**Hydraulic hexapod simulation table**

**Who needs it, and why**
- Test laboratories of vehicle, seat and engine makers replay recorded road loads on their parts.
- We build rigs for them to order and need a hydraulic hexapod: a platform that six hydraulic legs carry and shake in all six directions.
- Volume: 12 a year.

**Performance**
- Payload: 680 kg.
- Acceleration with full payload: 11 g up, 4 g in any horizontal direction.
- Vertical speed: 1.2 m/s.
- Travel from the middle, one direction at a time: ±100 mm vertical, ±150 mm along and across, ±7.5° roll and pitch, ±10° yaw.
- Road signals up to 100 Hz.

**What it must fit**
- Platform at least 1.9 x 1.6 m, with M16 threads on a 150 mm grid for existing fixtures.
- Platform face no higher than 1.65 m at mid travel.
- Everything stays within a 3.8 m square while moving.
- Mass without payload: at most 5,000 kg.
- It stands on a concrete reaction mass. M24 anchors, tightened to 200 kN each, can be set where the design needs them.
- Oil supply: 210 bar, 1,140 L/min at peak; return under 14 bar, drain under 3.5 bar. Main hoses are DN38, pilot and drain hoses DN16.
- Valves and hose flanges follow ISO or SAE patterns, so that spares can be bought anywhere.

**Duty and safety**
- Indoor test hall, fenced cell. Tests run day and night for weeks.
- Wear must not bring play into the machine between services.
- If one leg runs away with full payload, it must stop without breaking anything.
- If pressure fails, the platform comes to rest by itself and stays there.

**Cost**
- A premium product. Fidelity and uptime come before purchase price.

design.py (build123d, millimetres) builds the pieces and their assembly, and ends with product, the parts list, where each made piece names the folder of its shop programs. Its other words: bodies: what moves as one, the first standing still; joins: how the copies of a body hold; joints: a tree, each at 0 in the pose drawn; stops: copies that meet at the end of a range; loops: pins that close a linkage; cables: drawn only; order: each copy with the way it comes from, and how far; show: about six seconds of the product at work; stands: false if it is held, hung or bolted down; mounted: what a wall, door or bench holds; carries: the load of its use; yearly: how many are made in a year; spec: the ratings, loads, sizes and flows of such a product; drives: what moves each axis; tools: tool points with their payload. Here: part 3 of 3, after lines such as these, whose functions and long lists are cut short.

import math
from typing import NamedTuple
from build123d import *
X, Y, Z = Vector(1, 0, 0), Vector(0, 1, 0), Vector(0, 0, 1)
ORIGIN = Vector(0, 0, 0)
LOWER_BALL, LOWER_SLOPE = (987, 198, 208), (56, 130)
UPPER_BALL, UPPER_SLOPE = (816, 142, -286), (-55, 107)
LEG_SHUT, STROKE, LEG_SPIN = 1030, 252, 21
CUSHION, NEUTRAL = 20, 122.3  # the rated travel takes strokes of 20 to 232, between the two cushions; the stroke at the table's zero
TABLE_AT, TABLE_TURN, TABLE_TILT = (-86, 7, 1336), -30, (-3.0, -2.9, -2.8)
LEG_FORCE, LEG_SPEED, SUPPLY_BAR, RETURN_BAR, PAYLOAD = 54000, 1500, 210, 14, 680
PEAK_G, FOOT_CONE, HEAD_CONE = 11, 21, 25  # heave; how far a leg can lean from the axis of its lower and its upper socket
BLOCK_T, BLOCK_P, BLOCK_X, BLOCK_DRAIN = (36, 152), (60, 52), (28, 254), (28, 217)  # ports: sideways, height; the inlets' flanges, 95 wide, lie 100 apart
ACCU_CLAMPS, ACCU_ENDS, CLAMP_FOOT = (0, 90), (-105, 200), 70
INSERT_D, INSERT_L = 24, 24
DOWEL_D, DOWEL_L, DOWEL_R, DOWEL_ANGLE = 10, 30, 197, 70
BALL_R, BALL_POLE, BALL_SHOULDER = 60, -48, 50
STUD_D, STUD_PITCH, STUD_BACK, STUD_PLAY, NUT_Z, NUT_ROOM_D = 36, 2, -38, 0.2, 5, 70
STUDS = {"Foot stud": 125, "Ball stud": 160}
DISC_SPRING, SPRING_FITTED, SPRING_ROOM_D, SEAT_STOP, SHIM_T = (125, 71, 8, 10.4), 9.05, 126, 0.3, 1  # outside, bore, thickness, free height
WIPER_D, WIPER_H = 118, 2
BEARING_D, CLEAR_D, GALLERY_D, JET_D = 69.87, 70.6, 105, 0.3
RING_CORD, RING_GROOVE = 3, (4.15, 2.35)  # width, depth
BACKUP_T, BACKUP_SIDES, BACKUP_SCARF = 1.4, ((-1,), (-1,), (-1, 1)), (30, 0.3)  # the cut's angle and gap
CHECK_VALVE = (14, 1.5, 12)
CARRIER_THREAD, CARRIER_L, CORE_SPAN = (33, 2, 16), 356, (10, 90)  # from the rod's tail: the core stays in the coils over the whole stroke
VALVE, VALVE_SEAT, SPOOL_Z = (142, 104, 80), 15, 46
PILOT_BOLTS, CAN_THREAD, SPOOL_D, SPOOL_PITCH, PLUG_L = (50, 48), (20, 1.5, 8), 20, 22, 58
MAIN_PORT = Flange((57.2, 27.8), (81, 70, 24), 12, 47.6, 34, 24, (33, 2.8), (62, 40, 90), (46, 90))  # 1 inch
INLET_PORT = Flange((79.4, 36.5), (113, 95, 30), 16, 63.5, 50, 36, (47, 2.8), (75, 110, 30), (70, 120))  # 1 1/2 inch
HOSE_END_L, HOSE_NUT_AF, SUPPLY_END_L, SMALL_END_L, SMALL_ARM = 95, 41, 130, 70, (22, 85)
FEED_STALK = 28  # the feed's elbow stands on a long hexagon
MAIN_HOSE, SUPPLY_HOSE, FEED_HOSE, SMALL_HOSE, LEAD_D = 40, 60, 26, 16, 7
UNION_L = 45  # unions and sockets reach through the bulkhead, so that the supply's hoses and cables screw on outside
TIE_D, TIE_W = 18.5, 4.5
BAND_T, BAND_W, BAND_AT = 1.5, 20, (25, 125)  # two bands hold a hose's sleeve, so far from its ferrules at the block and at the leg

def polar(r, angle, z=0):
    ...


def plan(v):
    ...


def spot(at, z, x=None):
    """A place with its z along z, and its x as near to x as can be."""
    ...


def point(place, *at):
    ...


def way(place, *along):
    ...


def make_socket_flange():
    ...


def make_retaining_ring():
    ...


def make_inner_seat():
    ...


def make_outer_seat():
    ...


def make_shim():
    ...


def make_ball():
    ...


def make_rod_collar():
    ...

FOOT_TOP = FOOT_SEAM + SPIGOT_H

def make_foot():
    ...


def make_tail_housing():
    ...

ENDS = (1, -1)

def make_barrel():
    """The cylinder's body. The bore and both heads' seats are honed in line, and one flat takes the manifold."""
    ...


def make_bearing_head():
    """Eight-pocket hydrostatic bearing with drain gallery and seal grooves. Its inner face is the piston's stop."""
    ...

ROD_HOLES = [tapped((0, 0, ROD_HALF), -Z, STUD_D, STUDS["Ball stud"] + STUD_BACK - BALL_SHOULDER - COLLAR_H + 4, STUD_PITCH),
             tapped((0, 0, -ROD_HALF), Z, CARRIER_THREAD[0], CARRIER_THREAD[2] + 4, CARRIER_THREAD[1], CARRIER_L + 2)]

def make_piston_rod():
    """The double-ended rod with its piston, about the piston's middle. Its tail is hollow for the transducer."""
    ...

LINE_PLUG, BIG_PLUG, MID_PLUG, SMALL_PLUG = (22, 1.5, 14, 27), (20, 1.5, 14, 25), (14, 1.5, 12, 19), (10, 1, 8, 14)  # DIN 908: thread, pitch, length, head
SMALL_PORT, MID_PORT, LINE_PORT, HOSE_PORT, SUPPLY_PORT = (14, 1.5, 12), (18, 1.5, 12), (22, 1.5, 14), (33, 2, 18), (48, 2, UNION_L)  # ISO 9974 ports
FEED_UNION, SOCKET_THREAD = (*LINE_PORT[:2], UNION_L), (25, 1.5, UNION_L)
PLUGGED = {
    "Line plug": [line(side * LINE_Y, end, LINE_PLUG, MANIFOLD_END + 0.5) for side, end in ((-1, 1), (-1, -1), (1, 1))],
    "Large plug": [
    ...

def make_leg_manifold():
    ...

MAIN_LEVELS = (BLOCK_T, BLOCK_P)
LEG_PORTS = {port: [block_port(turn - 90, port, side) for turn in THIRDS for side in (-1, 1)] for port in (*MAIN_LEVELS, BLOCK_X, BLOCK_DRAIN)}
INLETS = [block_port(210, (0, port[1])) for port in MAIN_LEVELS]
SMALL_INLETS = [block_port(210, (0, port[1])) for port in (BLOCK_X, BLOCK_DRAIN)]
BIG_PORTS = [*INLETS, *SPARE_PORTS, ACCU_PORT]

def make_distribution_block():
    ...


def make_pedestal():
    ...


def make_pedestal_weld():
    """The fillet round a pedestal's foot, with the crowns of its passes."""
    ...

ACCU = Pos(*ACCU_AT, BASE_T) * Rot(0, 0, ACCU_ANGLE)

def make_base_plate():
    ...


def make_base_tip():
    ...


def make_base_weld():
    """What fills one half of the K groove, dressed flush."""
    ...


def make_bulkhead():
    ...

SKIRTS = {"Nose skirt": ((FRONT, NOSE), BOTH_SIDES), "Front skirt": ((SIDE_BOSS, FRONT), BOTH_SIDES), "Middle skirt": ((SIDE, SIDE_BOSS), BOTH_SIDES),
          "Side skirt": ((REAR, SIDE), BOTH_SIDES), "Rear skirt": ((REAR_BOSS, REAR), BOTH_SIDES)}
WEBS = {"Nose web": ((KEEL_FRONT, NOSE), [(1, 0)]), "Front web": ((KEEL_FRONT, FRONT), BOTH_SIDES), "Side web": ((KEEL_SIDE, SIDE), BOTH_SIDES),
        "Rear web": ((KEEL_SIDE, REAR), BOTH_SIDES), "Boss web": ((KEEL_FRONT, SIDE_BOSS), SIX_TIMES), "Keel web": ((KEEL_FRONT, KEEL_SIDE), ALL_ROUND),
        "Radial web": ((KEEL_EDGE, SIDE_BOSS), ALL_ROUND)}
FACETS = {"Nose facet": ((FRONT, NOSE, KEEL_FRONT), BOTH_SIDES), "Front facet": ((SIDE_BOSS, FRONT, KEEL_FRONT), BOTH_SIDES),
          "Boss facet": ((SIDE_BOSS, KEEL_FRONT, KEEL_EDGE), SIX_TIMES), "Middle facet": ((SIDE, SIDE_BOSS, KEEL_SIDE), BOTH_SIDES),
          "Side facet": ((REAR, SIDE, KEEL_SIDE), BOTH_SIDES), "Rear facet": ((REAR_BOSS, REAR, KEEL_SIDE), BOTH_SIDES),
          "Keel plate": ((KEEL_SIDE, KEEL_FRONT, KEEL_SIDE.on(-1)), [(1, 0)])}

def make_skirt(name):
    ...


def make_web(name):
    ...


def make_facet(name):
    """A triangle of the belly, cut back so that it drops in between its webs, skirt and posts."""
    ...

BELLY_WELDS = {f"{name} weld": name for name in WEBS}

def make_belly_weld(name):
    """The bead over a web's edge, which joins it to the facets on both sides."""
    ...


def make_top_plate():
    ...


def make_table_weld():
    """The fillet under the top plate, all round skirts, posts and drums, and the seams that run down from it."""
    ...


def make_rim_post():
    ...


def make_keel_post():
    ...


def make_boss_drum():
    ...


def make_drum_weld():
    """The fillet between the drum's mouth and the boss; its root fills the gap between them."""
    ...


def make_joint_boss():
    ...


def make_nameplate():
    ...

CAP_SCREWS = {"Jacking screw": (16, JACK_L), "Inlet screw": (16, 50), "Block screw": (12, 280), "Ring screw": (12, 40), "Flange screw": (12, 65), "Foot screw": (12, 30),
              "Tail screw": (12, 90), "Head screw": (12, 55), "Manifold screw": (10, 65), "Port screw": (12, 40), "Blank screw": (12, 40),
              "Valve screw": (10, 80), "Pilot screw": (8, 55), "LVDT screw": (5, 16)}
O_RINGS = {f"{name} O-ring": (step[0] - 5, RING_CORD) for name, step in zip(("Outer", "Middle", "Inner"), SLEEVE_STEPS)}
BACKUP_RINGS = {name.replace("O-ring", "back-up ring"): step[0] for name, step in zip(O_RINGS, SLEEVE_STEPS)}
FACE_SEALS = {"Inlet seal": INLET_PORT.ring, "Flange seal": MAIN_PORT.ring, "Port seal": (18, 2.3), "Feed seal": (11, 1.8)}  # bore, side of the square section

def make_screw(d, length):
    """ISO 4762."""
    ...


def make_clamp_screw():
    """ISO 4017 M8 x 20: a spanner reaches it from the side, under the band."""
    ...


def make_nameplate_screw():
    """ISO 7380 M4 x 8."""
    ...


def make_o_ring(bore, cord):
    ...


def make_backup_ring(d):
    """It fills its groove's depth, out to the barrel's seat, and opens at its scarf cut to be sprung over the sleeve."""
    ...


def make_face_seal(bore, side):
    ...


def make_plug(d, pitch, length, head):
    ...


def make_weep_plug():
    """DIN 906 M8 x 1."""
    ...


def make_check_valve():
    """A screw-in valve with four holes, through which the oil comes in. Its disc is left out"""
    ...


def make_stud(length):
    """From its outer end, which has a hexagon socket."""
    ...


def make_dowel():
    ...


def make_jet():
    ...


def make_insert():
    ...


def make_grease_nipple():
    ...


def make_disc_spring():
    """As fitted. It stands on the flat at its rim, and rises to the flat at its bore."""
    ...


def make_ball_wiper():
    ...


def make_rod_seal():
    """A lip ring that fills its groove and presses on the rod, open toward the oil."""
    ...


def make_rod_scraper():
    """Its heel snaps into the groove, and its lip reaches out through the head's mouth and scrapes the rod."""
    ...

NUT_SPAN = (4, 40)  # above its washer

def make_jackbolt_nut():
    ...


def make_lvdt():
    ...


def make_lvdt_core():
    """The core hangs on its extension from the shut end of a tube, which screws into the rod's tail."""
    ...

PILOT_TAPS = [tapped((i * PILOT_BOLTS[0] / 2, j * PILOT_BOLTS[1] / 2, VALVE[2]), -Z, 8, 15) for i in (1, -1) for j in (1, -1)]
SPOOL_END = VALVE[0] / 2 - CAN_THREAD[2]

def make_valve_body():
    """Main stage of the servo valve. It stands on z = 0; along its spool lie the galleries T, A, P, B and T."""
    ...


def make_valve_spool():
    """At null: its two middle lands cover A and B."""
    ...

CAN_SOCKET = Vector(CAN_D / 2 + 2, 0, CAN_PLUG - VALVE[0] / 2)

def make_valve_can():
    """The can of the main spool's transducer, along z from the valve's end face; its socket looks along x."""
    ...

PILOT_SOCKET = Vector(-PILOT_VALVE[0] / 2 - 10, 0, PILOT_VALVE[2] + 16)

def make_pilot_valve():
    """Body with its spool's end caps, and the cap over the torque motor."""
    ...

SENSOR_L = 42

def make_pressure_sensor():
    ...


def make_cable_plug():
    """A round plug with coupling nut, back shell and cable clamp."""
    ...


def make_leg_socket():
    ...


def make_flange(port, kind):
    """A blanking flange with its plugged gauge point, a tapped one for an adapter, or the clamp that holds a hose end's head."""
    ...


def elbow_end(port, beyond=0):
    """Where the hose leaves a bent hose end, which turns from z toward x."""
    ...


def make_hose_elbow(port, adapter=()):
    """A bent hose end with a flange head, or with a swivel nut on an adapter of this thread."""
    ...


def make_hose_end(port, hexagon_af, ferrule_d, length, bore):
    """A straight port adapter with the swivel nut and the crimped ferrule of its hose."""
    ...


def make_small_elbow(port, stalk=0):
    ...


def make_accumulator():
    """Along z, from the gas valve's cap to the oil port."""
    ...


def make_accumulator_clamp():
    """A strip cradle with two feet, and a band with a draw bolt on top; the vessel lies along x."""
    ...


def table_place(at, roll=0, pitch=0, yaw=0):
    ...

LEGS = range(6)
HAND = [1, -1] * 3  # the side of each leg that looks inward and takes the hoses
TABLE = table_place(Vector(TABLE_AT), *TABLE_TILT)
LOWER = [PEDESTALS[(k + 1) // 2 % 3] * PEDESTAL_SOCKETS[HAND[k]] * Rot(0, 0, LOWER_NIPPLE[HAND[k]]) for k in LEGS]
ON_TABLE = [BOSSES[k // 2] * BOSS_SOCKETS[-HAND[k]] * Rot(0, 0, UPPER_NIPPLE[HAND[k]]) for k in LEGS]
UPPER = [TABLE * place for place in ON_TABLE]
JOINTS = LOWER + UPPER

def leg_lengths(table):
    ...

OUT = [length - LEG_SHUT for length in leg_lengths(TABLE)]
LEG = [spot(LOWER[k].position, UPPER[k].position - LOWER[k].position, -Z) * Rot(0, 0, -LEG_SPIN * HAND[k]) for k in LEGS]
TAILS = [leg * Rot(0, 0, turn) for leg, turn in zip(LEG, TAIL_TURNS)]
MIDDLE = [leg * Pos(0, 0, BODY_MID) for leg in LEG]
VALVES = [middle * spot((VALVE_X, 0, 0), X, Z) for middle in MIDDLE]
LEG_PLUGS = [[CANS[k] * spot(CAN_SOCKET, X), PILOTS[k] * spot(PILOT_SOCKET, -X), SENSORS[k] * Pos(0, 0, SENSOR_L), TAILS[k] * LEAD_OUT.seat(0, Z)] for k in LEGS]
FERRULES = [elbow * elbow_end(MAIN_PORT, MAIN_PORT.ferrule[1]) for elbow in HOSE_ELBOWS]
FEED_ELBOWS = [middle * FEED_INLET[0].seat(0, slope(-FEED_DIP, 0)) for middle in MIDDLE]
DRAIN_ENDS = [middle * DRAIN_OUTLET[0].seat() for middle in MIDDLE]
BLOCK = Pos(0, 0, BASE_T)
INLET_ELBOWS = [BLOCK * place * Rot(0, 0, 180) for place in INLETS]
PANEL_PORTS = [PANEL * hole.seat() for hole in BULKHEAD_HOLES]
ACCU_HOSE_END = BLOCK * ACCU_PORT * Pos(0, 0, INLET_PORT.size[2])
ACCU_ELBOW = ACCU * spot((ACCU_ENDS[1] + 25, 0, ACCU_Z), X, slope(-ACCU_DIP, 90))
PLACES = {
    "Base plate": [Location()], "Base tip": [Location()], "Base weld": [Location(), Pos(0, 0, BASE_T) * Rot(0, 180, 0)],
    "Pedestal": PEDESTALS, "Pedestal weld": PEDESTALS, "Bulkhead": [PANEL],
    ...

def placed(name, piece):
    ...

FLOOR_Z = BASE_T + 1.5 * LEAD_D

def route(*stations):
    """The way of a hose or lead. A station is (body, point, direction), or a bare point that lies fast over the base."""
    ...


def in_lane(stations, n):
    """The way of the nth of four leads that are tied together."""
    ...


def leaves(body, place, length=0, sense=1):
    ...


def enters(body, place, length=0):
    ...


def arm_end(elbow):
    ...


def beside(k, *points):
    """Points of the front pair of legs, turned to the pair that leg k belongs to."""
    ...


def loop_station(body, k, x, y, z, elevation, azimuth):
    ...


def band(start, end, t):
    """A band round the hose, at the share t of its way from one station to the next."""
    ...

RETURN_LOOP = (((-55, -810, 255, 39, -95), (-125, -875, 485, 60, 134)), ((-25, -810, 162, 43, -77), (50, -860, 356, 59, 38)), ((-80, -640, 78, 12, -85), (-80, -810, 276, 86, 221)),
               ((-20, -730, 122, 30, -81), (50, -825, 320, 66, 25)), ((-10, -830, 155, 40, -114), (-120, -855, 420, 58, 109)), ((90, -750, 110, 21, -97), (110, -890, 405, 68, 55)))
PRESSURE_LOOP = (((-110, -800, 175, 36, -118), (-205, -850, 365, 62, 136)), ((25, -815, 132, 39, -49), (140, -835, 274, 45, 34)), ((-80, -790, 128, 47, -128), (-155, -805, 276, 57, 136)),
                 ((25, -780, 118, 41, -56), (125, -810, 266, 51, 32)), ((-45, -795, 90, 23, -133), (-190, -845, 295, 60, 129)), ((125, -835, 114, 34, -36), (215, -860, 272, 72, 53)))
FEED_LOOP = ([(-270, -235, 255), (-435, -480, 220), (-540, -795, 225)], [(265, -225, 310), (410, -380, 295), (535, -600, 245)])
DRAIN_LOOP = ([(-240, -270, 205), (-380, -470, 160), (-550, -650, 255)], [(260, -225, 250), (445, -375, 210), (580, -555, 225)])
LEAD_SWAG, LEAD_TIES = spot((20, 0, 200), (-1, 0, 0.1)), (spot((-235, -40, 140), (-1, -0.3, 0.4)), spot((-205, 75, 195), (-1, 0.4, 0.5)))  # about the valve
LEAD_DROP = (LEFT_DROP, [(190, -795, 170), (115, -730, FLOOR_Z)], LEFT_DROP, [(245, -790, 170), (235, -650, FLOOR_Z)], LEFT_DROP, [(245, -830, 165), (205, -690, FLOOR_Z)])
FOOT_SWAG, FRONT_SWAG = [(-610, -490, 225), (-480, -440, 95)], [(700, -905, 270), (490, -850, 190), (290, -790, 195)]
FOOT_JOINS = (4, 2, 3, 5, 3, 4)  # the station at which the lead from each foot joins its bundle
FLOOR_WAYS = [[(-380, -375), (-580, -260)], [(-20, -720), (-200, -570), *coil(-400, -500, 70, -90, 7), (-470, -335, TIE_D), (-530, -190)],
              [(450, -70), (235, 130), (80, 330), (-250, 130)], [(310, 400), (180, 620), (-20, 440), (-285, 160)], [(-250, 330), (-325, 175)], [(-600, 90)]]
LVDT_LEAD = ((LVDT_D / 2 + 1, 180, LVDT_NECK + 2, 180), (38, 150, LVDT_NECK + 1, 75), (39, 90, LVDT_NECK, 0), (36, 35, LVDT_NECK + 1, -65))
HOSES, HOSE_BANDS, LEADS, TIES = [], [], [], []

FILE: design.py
for k in LEGS:
    body, right = f"cylinder {k + 1}", k % 2
    for port, (low, high), ferrule in zip(MAIN_LEVELS, (RETURN_LOOP[k], PRESSURE_LOOP[k]), FERRULES[2 * k:]):
        run = [leaves("base", BLOCK * LEG_PORTS[port][k], HOSE_END_L), loop_station("base", k, *low), loop_station(body, k, *high), enters(body, ferrule)]
        HOSES.append((MAIN_HOSE, run))
        HOSE_BANDS += [band(*run[:2], BAND_AT[0] / (run[1][1] - run[0][1]).length), band(*run[2:], 1 - BAND_AT[1] / (run[3][1] - run[2][1]).length)]
    for port, loop, end in ((BLOCK_X, FEED_LOOP, arm_end(FEED_ELBOWS[k] * Pos(0, 0, FEED_STALK))), (BLOCK_DRAIN, DRAIN_LOOP, DRAIN_ENDS[k] * Pos(0, 0, SMALL_END_L))):
        HOSES.append((SMALL_HOSE, route(leaves("base", arm_end(BLOCK * LEG_PORTS[port][k])), *beside(k, *loop[right]), enters(body, end))))
    can, pilot, sensor, foot = (leaves(body, plug, PLUG_L) for plug in LEG_PLUGS[k])
    socket = PANEL_PORTS[4 + k]
    bundle = route(leaves(body, VALVES[k] * LEAD_TIES[right]), *beside(k, *LEAD_DROP[k]), *(Vector(at) + Z * FLOOR_Z for at in FLOOR_WAYS[k]), enters("base", socket, 130), enters("base", socket, 25))
    LEADS += [(LEAD_D, [*start, *in_lane(bundle, n)]) for n, start in enumerate(([can, leaves(body, VALVES[k] * LEAD_SWAG)], [pilot], [sensor]))]
    TIES += [(TIE_D, [(on, at + heading * end * TIE_W / 2, heading) for end in ENDS[::-1]]) for on, at, heading in bundle[:-2]]
    if k == 1:
        swag = [*map(Vector, FRONT_SWAG), *in_lane(bundle[FOOT_JOINS[k]:], 3)]
    else:
        swag = [*beside(k, *((HAND[k] * x, y, z) for x, y, z in FOOT_SWAG)), *in_lane(bundle[FOOT_JOINS[k]:], 3)]
    LEADS.append((LEAD_D, route(foot, *swag)))
    LEADS.append((3, [*(leaves(body, TAILS[k] * spot(polar(r, angle, z), polar(1, heading))) for r, angle, z, heading in LVDT_LEAD),
                      leaves(body, LEG_PLUGS[k][3], -42), leaves(body, LEG_PLUGS[k][3], -9)]))
for elbow, end in zip(INLET_ELBOWS, PANEL_PORTS):
    HOSES.append((SUPPLY_HOSE, route(leaves("base", elbow * elbow_end(INLET_PORT, INLET_PORT.ferrule[1])), enters("base", end, SUPPLY_END_L))))
for inlet, end in zip(SMALL_INLETS, PANEL_PORTS[2:]):
    HOSES.append((FEED_HOSE, route(leaves("base", BLOCK * inlet, SMALL_END_L), enters("base", end, SMALL_END_L))))
ACCU_HOSE = [leaves("base", ACCU_HOSE_END, HOSE_END_L), enters("base", ACCU_ELBOW * elbow_end(MAIN_PORT, MAIN_PORT.ferrule[1]))]
HOSES.append((MAIN_HOSE, ACCU_HOSE))
HOSE_BANDS.append(band(*ACCU_HOSE, 0.5))


# ---------------------------------------------------------------- the product's lists
def copies(name, k=0, of=1):
    """The copies of a piece, or the kth of so many equal shares of them."""
    count = len(PLACES[name]) // of
    return [f"{name}-{k * count + n + 1}" for n in range(count)]


def shares(names, k=0, of=1):
    return [copy for name in names for copy in copies(name, k, of)]


def place_of(copy):
    name, _, number = copy.rpartition("-")
    return PLACES[name][int(number) - 1]


def put(what, travel=0, along=Z, frame=None):
    """A step of the assembly. The copies come from the direction along, in the first one's own frame unless another is given."""
    step = {"put": what}
    if travel:
        step |= {"from": list(way(frame or place_of(what[0]), along)), "travel": travel}
    return step


def put_all(what, travel, along=Z):
    """One step for each direction in which these copies lie."""
    sets = {}
    for copy in what:
        sets.setdefault(tuple(round(v, 3) + 0.0 for v in way(place_of(copy), along)), []).append(copy)
    return [put(batch, travel, along) for batch in sets.values()]


def one_by_one(what, travel, along=Z, frame=None):
    return [put([copy], travel, along, frame) for copy in what]


def put_along(what, travel, *moves):
    """Copies that would come out along their own z, and then go on by further moves."""
    return {"put": what, "path": [list(move) for move in (way(place_of(what[0]), Z) * travel, *moves)]}


def halves(screws, centre, across):
    return [[copy for copy in screws if (place_of(copy).position - centre.position).dot(across) * side > 0] for side in (1, -1)]


def put_sideways(screws, travel, centre, across, aside=150):
    """Screws under an overhang: those on each side of centre are brought in from that side, and then driven."""
    return [put_along(batch, travel, across * side * aside) for side, batch in zip((1, -1), halves(screws, centre, across))]


def flange_steps(j):
    """Those of a flange's screws that lie behind the leg are brought round it."""
    away = plan(way(JOINTS[j], Z)).normalized()
    out = away.cross(Z) * math.copysign(1, away.cross(Z).dot(JOINTS[j].position))
    outer, inner = halves(copies("Flange screw", j, len(JOINTS)), JOINTS[j], out)
    round_leg = (out * -110, away * 410 - Z * 120, out * 500) if j >= len(LOWER) else (out * -150,)
    return [put_along(outer, 80, out * 150), put_along(inner, 80, *round_leg)]


def hose_end_steps(elbow, clamp, screws, travel, across):
    """A flange hose end goes on whole; its screws are brought in beside the bent tube."""
    return [put([clamp, elbow], 30), *put_sideways(screws, travel, place_of(clamp), way(place_of(clamp), across))]


def group(name, *steps):
    return {"group": name, "steps": list(steps)}


def ball_joint_steps(j):
    """The jackbolt nut lies ready in the ball, and is run onto its stud through the springs' bore."""
    def of(name):
        return copies(name, j, len(JOINTS))
    return [group(f"ring {j + 1}", put(of("Retaining ring")), put(of("Ball wiper"), 40, -Z), put(of("Outer seat"), 40, -Z)),
            group(f"ball {j + 1}", put(of("Ball")), put(of("Jackbolt nut"), 60)),
            group(f"joint {j + 1}", put(of("Socket flange")), *one_by_one(of("Disc spring"), 80, Z, JOINTS[j]), put(of("Inner seat"), 60), put(of("Shim"), 20),
                  put([f"@ball {j + 1}"], 70, Z, JOINTS[j]), put([f"@ring {j + 1}"], 150, Z, JOINTS[j]), put(of("Ring screw"), 50), *put_all(of("Grease nipple"), 20))]


def leg_steps(k):
    def of(name):
        return copies(name, k, 6)

    def leg(what, travel, along=Z):
        return put([f"@{what} {k + 1}"] if isinstance(what, str) else what, travel, along, LEG[k])

    heads = [group(f"{name} head {k + 1}", put(copies("Bearing head", e, 12)), *put_all(copies("Jet", e, 12), 15), put(copies("Weep plug", e, 12), 15),
                   put(copies("Rod seal", e, 12), 40, -Z), put(copies("Rod scraper", e, 12), 20, -Z),
                   put(shares(BACKUP_RINGS, e, 12), 120), *one_by_one(shares(O_RINGS, e, 12), 120))
             for name, e in (("lower", 2 * k), ("upper", 2 * k + 1))]
    return [
        *ball_joint_steps(k), *ball_joint_steps(k + 6), *heads,
        group(f"rod {k + 1}", put(of("Piston rod")), leg(of("LVDT core"), 370, -Z), leg(of("Ball stud"), 50)),
        group(f"foot {k + 1}", put(of("Foot")), leg(of("Foot stud"), 50, -Z), leg(of("LVDT"), 20), put(of("LVDT screw"), 20)),
        group(f"tail {k + 1}", put(of("Tail housing")), leg("foot", 380, -Z), put(of("Foot screw"), 40), put([f"@joint {k + 1}"], 110, -Z, LEG[k])),
        group(f"manifold {k + 1}", put(of("Leg manifold")), *put_all(shares(PLUGGED, k, 6), 20), *put_all(shares(("Port seal", "Feed seal"), k, 6), 10)),
        group(f"valve {k + 1}", put(of("Valve body") + of("Valve spool")), put(of("Valve can"), 20), put(of("Pilot valve"), 20), put(of("Pilot screw"), 100)),
        group(f"leg {k + 1}", put(of("Barrel")), put(of("Check valve"), 20),
              leg("rod", 950), leg("lower head", 450, -Z), leg("upper head", 450), put(of("Head screw"), 65), leg("tail", 480, -Z),
              *put_sideways(of("Tail screw"), 95, LEG[k], way(LEG[k], X)),
              leg(of("Rod collar"), 130), put([f"@joint {k + 7}"], 110, Z, LEG[k]),
              leg("manifold", 30, X), put(of("Manifold screw"), 140), leg("valve", 30, X), put(of("Valve screw"), 95), put(of("Pressure sensor"), 20), *put_all(of("Cable plug")[:3], 15),
              *put_all(of("Flange seal"), 10), put(of("Blanking flange"), 20), put(of("Blank screw"), 45),
              *(step for n in (2 * k, 2 * k + 1) for step in hose_end_steps(*shares(("Hose elbow", "Hose clamp"), n, 12), copies("Port screw", n, 12), 41, Y)),
              put(of("Feed elbow"), 15), put(of("Drain hose end"), 15)),
        put([f"@leg {k + 1}"], 30, Z, LOWER[k]), *flange_steps(k), put_along(of("Cable plug")[3:], 20, Z * 400)]


BASE_STEPS = [
    group("base", put(copies("Base plate")), put(copies("Base tip"), 50, Y), *one_by_one(copies("Base weld"), 30),
          put(copies("Pedestal"), 50), put(copies("Pedestal weld"), 250), put(copies("Bulkhead"), 50, Y), put(copies("Jacking screw"), 50),
          put_along(shares(("Feed union", "Supply hose end", "Leg socket")), UNION_L + 5, Z * 300),
          put(copies("Distribution block"), 50), put(copies("Block screw"), 300), put(copies("Gauge plug"), 25), put(copies("Small inlet end"), 25), *put_all(copies("Inlet seal"), 10),
          *put_all(shares(("Spare flange", "Tapped flange")), 20), *put_all(copies("Inlet screw")[4 * len(INLETS):], 55),
          *(step for n in range(2) for step in hose_end_steps(*shares(("Inlet elbow", "Inlet clamp"), n, 2), copies("Inlet screw", n, len(BIG_PORTS)), 51, X)),
          *put_all(shares(("Block elbow", "Hose end")), 25),
          put(copies("Accumulator clamp"), 30), *put_sideways(copies("Clamp screw"), 22, ACCU * Pos(sum(ACCU_CLAMPS) / 2, 0, 0), way(ACCU, X), 60),
          put(copies("Accumulator"), 350, -Z), put(copies("Accumulator elbow"), 25)),
    put(["@base"])]
TOP = "Top plate-1"
TABLE_STEPS = [
    group("table", put([TOP]), put(copies("Dowel"), 20, -Z), put(copies("Joint boss"), 50, -Z),
          put(shares(("Rim post", "Keel post", "Boss drum")), 320, -Z), put(copies("Drum weld"), 200, -Z),
          *one_by_one(shares((*WEBS, *SKIRTS)), 330, -Z, TABLE), *one_by_one(shares(FACETS), 300, -Z, TABLE), put(shares(BELLY_WELDS), 300, -Z, TABLE), put(copies("Table weld"), 320, -Z),
          *put_all(copies("Nameplate"), 10), *put_all(copies("Nameplate screw"), 12), put(copies("Thread insert"), 30)),
    put(["@table"], 400, Z, TABLE), *(step for k in LEGS for step in flange_steps(k + 6))]


def table_welds():
    """Each plate is welded to the top plate and to the posts at its ends; each facet to the plates round it."""
    posts = {copy: point(TABLE.inverse() * place_of(copy), ORIGIN) for copy in shares(("Rim post", "Keel post", "Boss drum"))}
    walls = {copy: [plan(node.on(*how).at) for node in nodes] for name, (nodes, hows) in (SKIRTS | WEBS).items() for copy, how in zip(copies(name), hows)}
    welds = [[bead, copy] for name in ("Joint boss", "Boss drum") for bead, copy in zip(copies("Drum weld"), copies(name))]
    welds += [[copy, TOP] for copy in ("Table weld-1", *copies("Joint boss"), *posts, *walls)]
    welds += [list(pair) for pair in zip(shares(BELLY_WELDS), shares(WEBS))]
    for copy, (a, b) in walls.items():
        welds += [[copy, post] for post, at in posts.items() if min((at - a).length, (at - b).length) < 1]
    for name, (nodes, hows) in FACETS.items():
        for copy, how in zip(copies(name), hows):
            corners = [plan(node.on(*how).at) for node in nodes]
            welds += [[copy, wall] for wall, ends in walls.items() if all(min((end - corner).length for corner in corners) < 1 for end in ends)]
    return [[*pair, "weld"] for pair in welds]


def ball_range(axis, moving, fixed, cone):
    tilt = axis.cross(min((X, Y, Z), key=lambda world: abs(axis.dot(world)))).normalized()
    middles = {name: math.degrees(math.asin(moving.cross(fixed).dot(about))) for name, about in (("tilt", tilt), ("lean", axis.cross(tilt)))}
    return {name: [round(middle - cone, 1), round(middle + cone, 1)] for name, middle in middles.items()}


def table_move(x=0, y=0, z=0, roll=0, pitch=0, yaw=0):
    lengths = leg_lengths(table_place(Vector(x, y, MID_HEIGHT + z).rotate(Axis.Z, TABLE_TURN), roll, pitch, yaw))
    return {"move": {f"leg {k + 1}": round(lengths[k] - LEG_SHUT - OUT[k], 1) for k in LEGS}, "seconds": 0.5}


MID_HEIGHT = LOWER_BALL[2] - UPPER_BALL[2] + math.sqrt((LEG_SHUT + NEUTRAL) ** 2 - plan((table_place(ORIGIN) * ON_TABLE[0]).position - LOWER[0].position).length ** 2)
SOCKET_PARTS = ("Socket flange", "Retaining ring", "Inner seat", "Outer seat", "Ball wiper", "Disc spring", "Shim", "Ring screw", "Flange screw", "Grease nipple")
BALL_PARTS = ("Ball", "Jackbolt nut")
_names = list(PLACES)
CYLINDER_PARTS, ROD_PARTS, TABLE_PARTS = (_names[_names.index(first):_names.index(last) + 1] for first, last in (("Foot", "Cable plug"), ("Piston rod", "Rod collar"), ("Top plate", "Nameplate screw")))
BLACK, YELLOW, BRIGHT, ZINC, DARK, RUBBER = "#17171a paint", "#f7dc00 paint", "nickel", "zinc steel", "blackened steel", "black rubber"
STEEL, ALLOY, ALUMINIUM = "mild steel S235", "alloy steel 42CrMo4", "aluminium 6061-T6"
MADE = {
    **{name: (STEEL, BLACK) for name in ("Base plate", "Base tip", "Pedestal", "Bulkhead")},
    **{name: (ALUMINIUM, YELLOW) for name in ("Top plate", "Rim post", "Keel post", "Boss drum", "Joint boss", *SKIRTS, *WEBS, *FACETS)},
    **{name: (ALLOY, BLACK) for name in ("Foot", "Tail housing", "Barrel")},
    "Socket flange": (ALLOY, BRIGHT), "Retaining ring": (ALLOY, BRIGHT), "Inner seat": ("phosphor bronze", "phosphor bronze"), "Outer seat": ("phosphor bronze", "phosphor bronze"),
    "Shim": ("stainless steel 304", "stainless steel"), "Ball": (ALLOY, "polished steel"), "Rod collar": (ALLOY, DARK), "Bearing head": ("aluminium 7075-T6", BLACK),
    "Piston rod": (ALLOY, "chrome"), "Leg manifold": ("steel C45", DARK), "Distribution block": ("steel C45", BRIGHT),
    "Nameplate": ("aluminium 5052-H32", "#26222a paint")}


def thread(male, d, pitch, start, end):
    return {"male": male, "d": d, "pitch": pitch, "from": list(Vector(start)), "to": list(Vector(end))}


def stub(d, pitch, length, *_):
    return [thread(True, d, pitch, ORIGIN, -Z * length)]


def unit(name, finish, threads=(), material="steel", **more):
    return {"bought": name, "finish": finish, "material": material, "threads": list(threads), **more}


def cut_threads(holes):
    return [thread(False, *hole.thread[:2], hole.at, hole.at + hole.way * hole.thread[2]) for hole in holes]


THREADS = {"Foot": [thread(False, STUD_D, STUD_PITCH, Z * FOOT_TOP, Z * BALL_SHOULDER)], "Piston rod": cut_threads(ROD_HOLES)}
SERVO_VALVE = "main stage of a three-stage servo valve, ISO 10372-06-05, 160 L/min at a drop of 70 bar, 210 bar"
MAIN_END, INLET_END = "90 degree hose end DN25 with captive flange, SAE J518 code 62, 1 inch", "30 degree hose end DN38 with captive flange, SAE J518 code 62, 1 1/2 inch"
BOUGHT = {
    **{name: {"bought": f"ISO4762 M{d}x{length}", "finish": DARK} for name, (d, length) in CAP_SCREWS.items()},
    **{name: {"bought": f"ORING {bore}x{cord}", "material": "rubber NBR"} for name, (bore, cord) in O_RINGS.items()},
    **{name: unit(f"scarf-cut back-up ring {d - 2 * RING_GROOVE[1]:g} x {d} x {BACKUP_T}, PTFE", "white plastic", material="PTFE", flexible=True) for name, d in BACKUP_RINGS.items()},
    **{name: unit(f"square-section face seal {bore} x {side}, NBR 90", RUBBER, material="rubber NBR") for name, (bore, side) in FACE_SEALS.items()},
    **{name: unit(f"hexagon socket screw plug DIN 908 M{size[0]}x{size[1]} with seal", ZINC, stub(*size))
       for name, size in (("Line plug", LINE_PLUG), ("Large plug", BIG_PLUG), ("Medium plug", MID_PLUG), ("Gauge plug", MID_PLUG), ("Small plug", SMALL_PLUG))},
    "Clamp screw": {"bought": "ISO4017 M8x20", "finish": ZINC}, "Nameplate screw": {"bought": "ISO7380 M4x8", "finish": "stainless steel"},
    "Thread insert": unit("self-locking threaded insert M16 in M24x1.5", "stainless steel", [*stub(INSERT_D, 1.5, INSERT_L), thread(False, 16, 2, ORIGIN, -Z * INSERT_L)], "stainless steel 303"),
    "Jet": unit(f"screw-in orifice M6, {JET_D} mm", "stainless steel", stub(6, 1, 6), "stainless steel 303"),
    "Grease nipple": unit("grease nipple DIN 71412 M10x1", ZINC, stub(10, 1, 6)),
    "Weep plug": unit("hexagon socket pipe plug DIN 906 M8x1", DARK, stub(8, 1, 8)), "Check valve": unit("screw-in check valve M14x1.5, 700 bar", "steel", stub(*CHECK_VALVE)),
    **{name: unit(f"stud bolt M36x2 x {length}, class 10.9, rolled thread", DARK, [thread(True, STUD_D, STUD_PITCH, ORIGIN, Z * length)]) for name, length in STUDS.items()},
    "Dowel": {"bought": f"ISO2338 {DOWEL_D}x{DOWEL_L}", "finish": "stainless steel"},
    **{name: unit(f"welding wire ER70S-6, laid {how}", BLACK, material=STEEL) for name, how in (("Pedestal weld", "as a fillet of three passes"), ("Base weld", "in a K groove"))},
    **{name: unit(f"welding wire ER5356, laid as a fillet {where}", YELLOW, material="aluminium 5052-H32") for name, where in (("Table weld", "under the top"), ("Drum weld", "round a boss"))},
    **{name: unit("welding wire ER5356, laid along a seam of the belly", YELLOW, material="aluminium 5052-H32") for name in BELLY_WELDS},
    "Disc spring": unit("disc spring {} x {} x {}, free height {}, EN 16983 group 3".format(*DISC_SPRING), DARK, material="spring steel"),
    "Ball wiper": unit(f"wiper ring 101 x {WIPER_D} x {WIPER_H}", RUBBER, material="rubber NBR"),
    "Rod seal": unit("rod lip seal 2 3/4 inch, NBR", RUBBER, material="rubber NBR"), "Rod scraper": unit("rod wiper 2 3/4 inch, NBR", RUBBER, material="rubber NBR"),
    "Jackbolt nut": unit("multi-jackbolt tensioner nut M36x2 with hardened washer", DARK, [thread(False, STUD_D, STUD_PITCH, Z * NUT_SPAN[0], Z * NUT_SPAN[1])]),
    "LVDT": unit("LVDT position transducer, 260 mm, 10 V, on a flange", "stainless steel", material="stainless steel 304", grams=750),
    "LVDT core": unit("LVDT core in its carrier tube, M33x2", "stainless steel", [thread(True, *CARRIER_THREAD[:2], ORIGIN, Z * CARRIER_THREAD[2])], "stainless steel 304"),
    "Valve body": unit(SERVO_VALVE, "#a9abae paint", [*cut_threads(PILOT_TAPS), thread(False, *CAN_THREAD[:2], (VALVE[0] / 2, 0, SPOOL_Z), (SPOOL_END, 0, SPOOL_Z))], grams=7800),
    "Valve spool": unit(SERVO_VALVE, "steel", grams=230),
    "Valve can": unit("spool position transducer in its can, 10 V", "aluminium", [*stub(*CAN_THREAD), thread(False, 14, 1.5, CAN_SOCKET, CAN_SOCKET - X * 12)], "aluminium", grams=900),
    "Pilot valve": unit("two-stage nozzle-flapper pilot valve, 19 L/min, 210 bar, 40 mA", "aluminium", [thread(False, 14, 1.5, PILOT_SOCKET, PILOT_SOCKET + X * 12)], "aluminium", grams=1100),
    "Pressure sensor": unit("pressure transducer 350 bar, 10 V, M14x1.5", "stainless steel", [*stub(*SMALL_PORT), thread(False, 14, 1.5, Z * SENSOR_L, Z * (SENSOR_L - 12))], "stainless steel 304"),
    "Cable plug": unit("keyed round connector MIL-DTL-5015, with cable clamp", "#77705a paint", stub(14, 1.5, 9), "aluminium"),
    "Leg socket": unit("keyed round bulkhead connector, 24 poles", "#77705a paint", stub(*SOCKET_THREAD), "aluminium"),
    "Blanking flange": unit("blanking flange SAE J518 code 62, 1 inch", BRIGHT), "Hose clamp": unit(MAIN_END, ZINC),
    "Hose elbow": unit(MAIN_END, ZINC), "Spare flange": unit("blanking flange SAE J518 code 62, 1 1/2 inch", BRIGHT),
    "Tapped flange": unit("threaded flange SAE J518 code 62, 1 1/2 inch, M33x2", BRIGHT, [thread(False, *HOSE_PORT[:2], ORIGIN, Z * INLET_PORT.size[2])]),
    "Inlet clamp": unit(INLET_END, ZINC), "Inlet elbow": unit(INLET_END, ZINC),
    "Hose end": unit("adapter M33x2 with DN25 hose end, 350 bar", ZINC, stub(*HOSE_PORT)), "Supply hose end": unit("bulkhead union M48x2 with DN38 hose end, 350 bar", ZINC, stub(*SUPPLY_PORT)),
    **{name: unit(f"{kind} M{port[0]}x{port[1]} with DN{size} hose end, 350 bar", ZINC, stub(*port))
       for name, kind, port, size in (("Block elbow", "elbow", MID_PORT, 8), ("Feed elbow", "elbow", SMALL_PORT, 8), ("Drain hose end", "adapter", LINE_PORT, 8),
                                      ("Small inlet end", "adapter", LINE_PORT, 16), ("Feed union", "bulkhead union", FEED_UNION, 16))},
    "Accumulator elbow": unit("adapter M33x2 with 90 degree DN25 hose end, 350 bar", ZINC, stub(*HOSE_PORT)),
    "Accumulator": unit("bladder accumulator 3.5 L, 330 bar", BLACK, [thread(False, *HOSE_PORT[:2], Z * (ACCU_ENDS[1] + 25), Z * (ACCU_ENDS[1] + 3))], grams=12000),
    "Accumulator clamp": unit("accumulator band clamp 160 with cradle", ZINC)}

if __name__ == "__main__":
    assembly = Compound(children=[
        *placed("Base plate", make_base_plate()),  # Base plate
        *placed("Base tip", make_base_tip()),  # Base tip
        *placed("Base weld", make_base_weld()),  # Base weld
        *placed("Pedestal", make_pedestal()),  # Pedestal
        *placed("Pedestal weld", make_pedestal_weld()),  # Pedestal weld
        *placed("Bulkhead", make_bulkhead()),  # Bulkhead
        *placed("Jacking screw", make_screw(*CAP_SCREWS["Jacking screw"])),  # Jacking screw
        *placed("Distribution block", make_distribution_block()),  # Distribution block
        *placed("Block screw", make_screw(*CAP_SCREWS["Block screw"])),  # Block screw
        *placed("Hose end", make_hose_end(HOSE_PORT, HOSE_NUT_AF, MAIN_PORT.ferrule[0], HOSE_END_L, 22)),  # Hose end
        *placed("Accumulator elbow", make_hose_elbow(MAIN_PORT, HOSE_PORT)),  # Accumulator elbow
        *placed("Block elbow", make_small_elbow(MID_PORT)),  # Block elbow
        *placed("Inlet clamp", make_flange(INLET_PORT, "clamp")),  # Inlet clamp
        *placed("Inlet elbow", make_hose_elbow(INLET_PORT)),  # Inlet elbow
        *placed("Spare flange", make_flange(INLET_PORT, "blank")),  # Spare flange
        *placed("Tapped flange", make_flange(INLET_PORT, "tapped")),  # Tapped flange
        *placed("Inlet seal", make_face_seal(*FACE_SEALS["Inlet seal"])),  # Inlet seal
        *placed("Inlet screw", make_screw(*CAP_SCREWS["Inlet screw"])),  # Inlet screw
        *placed("Gauge plug", make_plug(*MID_PLUG)),  # Gauge plug
        *placed("Small inlet end", make_hose_end(LINE_PORT, 27, 30, SMALL_END_L, 14)),  # Small inlet end
        *placed("Feed union", make_hose_end(FEED_UNION, 27, 30, SMALL_END_L, 14)),  # Feed union
        *placed("Supply hose end", make_hose_end(SUPPLY_PORT, 55, INLET_PORT.ferrule[0], SUPPLY_END_L, 32)),  # Supply hose end
        *placed("Leg socket", make_leg_socket()),  # Leg socket
        *placed("Accumulator", make_accumulator()),  # Accumulator
        *placed("Accumulator clamp", make_accumulator_clamp()),  # Accumulator clamp
        *placed("Clamp screw", make_clamp_screw()),  # Clamp screw
        *placed("Socket flange", make_socket_flange()),  # Socket flange
        *placed("Retaining ring", make_retaining_ring()),  # Retaining ring
        *placed("Inner seat", make_inner_seat()),  # Inner seat
        *placed("Outer seat", make_outer_seat()),  # Outer seat
        *placed("Ball wiper", make_ball_wiper()),  # Ball wiper
        *placed("Disc spring", make_disc_spring()),  # Disc spring
        *placed("Shim", make_shim()),  # Shim
        *placed("Ball", make_ball()),  # Ball
        *placed("Jackbolt nut", make_jackbolt_nut()),  # Jackbolt nut
        *placed("Ring screw", make_screw(*CAP_SCREWS["Ring screw"])),  # Ring screw
        *placed("Flange screw", make_screw(*CAP_SCREWS["Flange screw"])),  # Flange screw
        *placed("Grease nipple", make_grease_nipple()),  # Grease nipple
        *placed("Foot", make_foot()),  # Foot
        *placed("Foot screw", make_screw(*CAP_SCREWS["Foot screw"])),  # Foot screw
        *placed("Foot stud", make_stud(STUDS["Foot stud"])),  # Foot stud
        *placed("Tail housing", make_tail_housing()),  # Tail housing
        *placed("LVDT", make_lvdt()),  # LVDT
        *placed("LVDT screw", make_screw(*CAP_SCREWS["LVDT screw"])),  # LVDT screw
        *placed("Tail screw", make_screw(*CAP_SCREWS["Tail screw"])),  # Tail screw
        *placed("Barrel", make_barrel()),  # Barrel
        *placed("Check valve", make_check_valve()),  # Check valve
        *placed("Bearing head", make_bearing_head()),  # Bearing head
        *placed("Outer O-ring", make_o_ring(*O_RINGS["Outer O-ring"])),  # Outer O-ring
        *placed("Middle O-ring", make_o_ring(*O_RINGS["Middle O-ring"])),  # Middle O-ring
        *placed("Inner O-ring", make_o_ring(*O_RINGS["Inner O-ring"])),  # Inner O-ring
        *placed("Outer back-up ring", make_backup_ring(BACKUP_RINGS["Outer back-up ring"])),  # Outer back-up ring
        *placed("Middle back-up ring", make_backup_ring(BACKUP_RINGS["Middle back-up ring"])),  # Middle back-up ring
        *placed("Inner back-up ring", make_backup_ring(BACKUP_RINGS["Inner back-up ring"])),  # Inner back-up ring
        *placed("Jet", make_jet()),  # Jet
        *placed("Weep plug", make_weep_plug()),  # Weep plug
        *placed("Rod seal", make_rod_seal()),  # Rod seal
        *placed("Rod scraper", make_rod_scraper()),  # Rod scraper
        *placed("Head screw", make_screw(*CAP_SCREWS["Head screw"])),  # Head screw

        *placed("Leg manifold", make_leg_manifold()),  # Leg manifold
        *placed("Manifold screw", make_screw(*CAP_SCREWS["Manifold screw"])),  # Manifold screw
        *placed("Port seal", make_face_seal(*FACE_SEALS["Port seal"])),  # Port seal
        *placed("Feed seal", make_face_seal(*FACE_SEALS["Feed seal"])),  # Feed seal
        *placed("Line plug", make_plug(*LINE_PLUG)),  # Line plug
        *placed("Large plug", make_plug(*BIG_PLUG)),  # Large plug
        *placed("Medium plug", make_plug(*MID_PLUG)),  # Medium plug
        *placed("Small plug", make_plug(*SMALL_PLUG)),  # Small plug
        *placed("Blanking flange", make_flange(MAIN_PORT, "blank")),  # Blanking flange
        *placed("Hose clamp", make_flange(MAIN_PORT, "clamp")),  # Hose clamp
        *placed("Hose elbow", make_hose_elbow(MAIN_PORT)),  # Hose elbow
        *placed("Flange seal", make_face_seal(*FACE_SEALS["Flange seal"])),  # Flange seal
        *placed("Port screw", make_screw(*CAP_SCREWS["Port screw"])),  # Port screw
        *placed("Blank screw", make_screw(*CAP_SCREWS["Blank screw"])),  # Blank screw
        *placed("Feed elbow", make_small_elbow(SMALL_PORT, FEED_STALK)),  # Feed elbow
        *placed("Drain hose end", make_hose_end(LINE_PORT, 27, 20, SMALL_END_L, 8)),  # Drain hose end
        *placed("Valve body", make_valve_body()),  # Valve body
        *placed("Valve spool", make_valve_spool()),  # Valve spool
        *placed("Valve can", make_valve_can()),  # Valve can
        *placed("Pilot valve", make_pilot_valve()),  # Pilot valve
        *placed("Valve screw", make_screw(*CAP_SCREWS["Valve screw"])),  # Valve screw
        *placed("Pilot screw", make_screw(*CAP_SCREWS["Pilot screw"])),  # Pilot screw
        *placed("Pressure sensor", make_pressure_sensor()),  # Pressure sensor
        *placed("Cable plug", make_cable_plug()),  # Cable plug
        *placed("Piston rod", make_piston_rod()),  # Piston rod
        *placed("LVDT core", make_lvdt_core()),  # LVDT core
        *placed("Ball stud", make_stud(STUDS["Ball stud"])),  # Ball stud
        *placed("Rod collar", make_rod_collar()),  # Rod collar
        *placed("Top plate", make_top_plate()),  # Top plate
        *placed("Table weld", make_table_weld()),  # Table weld
        *placed("Dowel", make_dowel()),  # Dowel
        *placed("Thread insert", make_insert()),  # Thread insert
        *placed("Rim post", make_rim_post()),  # Rim post
        *placed("Keel post", make_keel_post()),  # Keel post
        *placed("Boss drum", make_boss_drum()),  # Boss drum
        *placed("Joint boss", make_joint_boss()),  # Joint boss
        *placed("Drum weld", make_drum_weld()),  # Drum weld
        *placed("Nose skirt", make_skirt("Nose skirt")),  # Nose skirt
        *placed("Front skirt", make_skirt("Front skirt")),  # Front skirt
        *placed("Middle skirt", make_skirt("Middle skirt")),  # Middle skirt
        *placed("Side skirt", make_skirt("Side skirt")),  # Side skirt
        *placed("Rear skirt", make_skirt("Rear skirt")),  # Rear skirt
        *placed("Nose web", make_web("Nose web")),  # Nose web
        *placed("Front web", make_web("Front web")),  # Front web
        *placed("Side web", make_web("Side web")),  # Side web
        *placed("Rear web", make_web("Rear web")),  # Rear web
        *placed("Boss web", make_web("Boss web")),  # Boss web
        *placed("Keel web", make_web("Keel web")),  # Keel web
        *placed("Radial web", make_web("Radial web")),  # Radial web
        *placed("Nose facet", make_facet("Nose facet")),  # Nose facet
        *placed("Front facet", make_facet("Front facet")),  # Front facet
        *placed("Boss facet", make_facet("Boss facet")),  # Boss facet
        *placed("Middle facet", make_facet("Middle facet")),  # Middle facet
        *placed("Side facet", make_facet("Side facet")),  # Side facet
        *placed("Rear facet", make_facet("Rear facet")),  # Rear facet
        *placed("Keel plate", make_facet("Keel plate")),  # Keel plate
        *placed("Nose web weld", make_belly_weld("Nose web")),  # Nose web weld
        *placed("Front web weld", make_belly_weld("Front web")),  # Front web weld
        *placed("Side web weld", make_belly_weld("Side web")),  # Side web weld
        *placed("Rear web weld", make_belly_weld("Rear web")),  # Rear web weld
        *placed("Boss web weld", make_belly_weld("Boss web")),  # Boss web weld
        *placed("Keel web weld", make_belly_weld("Keel web")),  # Keel web weld
        *placed("Radial web weld", make_belly_weld("Radial web")),  # Radial web weld
        *placed("Nameplate", make_nameplate()),  # Nameplate
        *placed("Nameplate screw", make_nameplate_screw()),  # Nameplate screw
    ])

product = {
    "name": "Hydraulic hexapod simulation table",
    "yearly": 12,
    "pieces": {**{name: {"folder": name.lower().replace(" ", "_"), "material": material, "finish": finish, **({"threads": THREADS[name]} if name in THREADS else {})}
                  for name, (material, finish) in MADE.items()}, **BOUGHT},
    "bodies": {
        "base": ["Base plate-1"],
        **{f"cylinder {k + 1}": [*shares(BALL_PARTS, k, 12), *shares(CYLINDER_PARTS, k, 6)] for k in LEGS},
        **{f"rod {k + 1}": [*shares(BALL_PARTS, k + 6, 12), *shares(ROD_PARTS, k, 6)] for k in LEGS},
        "table": shares(TABLE_PARTS) + shares(SOCKET_PARTS, 1, 2)},
    # MIG fillet and butt welds. The beads in the base's seam, round the pedestals, the bosses and the table's rim, and along its belly are drawn; the others, and the seams of the rolled drums, are left out
    "joins": [*(["Base plate-1", copy, "weld"] for copy in shares(("Base tip", "Base weld", "Pedestal", "Pedestal weld", "Bulkhead"))),
              *(["Base tip-1", copy, "weld"] for copy in (*copies("Base weld"), "Pedestal-3")), *table_welds(),
              *([seat, ring, "press"] for seat, ring in zip(copies("Outer seat"), copies("Retaining ring"))),
              *([copy, TOP, "press"] for copy in copies("Dowel")),
              *(["Accumulator-1", copy, "clamp"] for copy in copies("Accumulator clamp"))],
    # The lower ball's preload holds a cylinder against turning about its axis with some 1000 N m
    "joints": [
        *({"name": f"foot {k + 1}", "type": "ball", "on": "base", "moves": f"cylinder {k + 1}", "at": list(LEG[k].position), "axis": list(way(LEG[k], Z)),
           "range": ball_range(way(LEG[k], Z), way(LEG[k], Z), way(LOWER[k], Z), FOOT_CONE)} for k in LEGS),
        *({"name": f"leg {k + 1}", "type": "slide", "on": f"cylinder {k + 1}", "moves": f"rod {k + 1}", "at": list(MIDDLE[k].position), "axis": list(way(LEG[k], Z)),
           "range": [-OUT[k], STROKE - OUT[k]]} for k in LEGS),
        {"name": "head 1", "type": "ball", "on": "rod 1", "moves": "table", "at": list(UPPER[0].position), "axis": list(way(LEG[0], Z)),
         "range": ball_range(way(LEG[0], Z), way(UPPER[0], -Z), way(LEG[0], Z), HEAD_CONE)}],
    # The other five upper balls, which lean as far as the first
    "loops": [{"between": [f"rod {k + 1}", "table"], "type": "ball", "at": list(UPPER[k].position), "axis": list(way(LEG[k], Z))} for k in LEGS[1:]],
    "stops": [{"joint": f"leg {k + 1}", "at": at - OUT[k], "between": [f"Piston rod-{k + 1}", f"Bearing head-{2 * k + n}"]} for k in LEGS for n, at in ((1, 0), (2, STROKE))],
    # 210 bar on the ring between bore and rod gives 54.8 kN. 1.5 m/s takes 235 L/min, which cost 168 of the 196 bar in valve and passages
    # The spool's size limits the flow: hard over, it passes 253 L/min, or 1.6 m/s, which the cushions can stop
    # The acceleration falls with the load: about 8.4 g along, 7.5 g across and 22 g up with the table bare, and 5.1, 4.5 and 14 g with the full payload
    "drives": [{"joint": f"leg {k + 1}", "by": [f"Barrel-{k + 1}", f"Piston rod-{k + 1}"], "rated": LEG_FORCE, "peak": LEG_FORCE, "speed": LEG_SPEED, "brake": False} for k in LEGS],
    "tools": [{"on": TOP, "at": list(TABLE.position), "payload_kg": PAYLOAD}],
    "carries": [{"on": [TOP], "newtons": round(PAYLOAD * 9.81 * (1 + PEAK_G))}],
    # Supplies, from the service manifold and the controller cabinet, which stand apart; all arrive at the bulkhead:
    #   pressure 210 bar, 1140 L/min at peak, and return under 14 bar: DN38 to the distribution block, DN25 to each leg
    #   the accumulator on the base steadies the block's pressure; the large ones, for pressure and return, stand on the service manifold
    #   pilot and bearing feed 210 bar, and drain under 3.5 bar, 50 L/min: DN16 to the block, DN8 to each leg
    #   for each leg, through its own socket: pilot valve coils, 40 mA from the valve driver (lead 2); spool transducer, 10 V 20 mA (lead 1);
    #   pressure transducer, 10 V 10 mA (lead 3); the rod's LVDT, 10 V 20 mA (lead 4, from the foot)
    #   the stop circuit in the cabinet shuts and dumps the pressure at the service manifold; the legs have no brake and settle on their stops
    #   the machine has no guards of its own: it runs in a fenced cell whose gate is in that circuit
    "cables": [{"d": d, "finish": finish, "through": [[body, list(at), list(heading)] for body, at, heading in stations]}
               for finish, runs in ((RUBBER, HOSES), ("stainless steel", HOSE_BANDS), ("#ddd8c4 plastic", LEADS), ("white plastic", TIES)) for d, stations in runs],
    # The built machine is set on its jacking screws and grouted, and its nine anchors, which belong to the foundation, are drawn up last
    "order": [*BASE_STEPS, *(step for k in LEGS for step in leg_steps(k)), *TABLE_STEPS],
    "show": [table_move(z=122), table_move(z=-122), table_move(x=-216), table_move(x=177), table_move(y=174), table_move(y=-174),
             table_move(roll=9), table_move(roll=-9), table_move(pitch=8.5), table_move(pitch=-8.5), table_move(yaw=12), table_move(yaw=-12), table_move()],
    "stands": False,
    "mounted": ["Base plate-1"],
    "spec": {"grams": 3900000, "loads": [{"in": copy, "bar": SUPPLY_BAR} for copy in copies("Barrel")], "mates": [["Thread insert-1", "M16"]],
             "flows": [{"of": "hydraulic oil", "bar": bar, "bore": 20, "in": list(point(inlet * elbow_end(INLET_PORT, INLET_PORT.ferrule[1]), 0, 0, -5)),
                        "out": list(point(BLOCK * LEG_PORTS[port][0], 0, 0, HOSE_END_L - 5))} for inlet, port, bar in zip(INLET_ELBOWS, MAIN_LEVELS, (RETURN_BAR, SUPPLY_BAR))]},
}
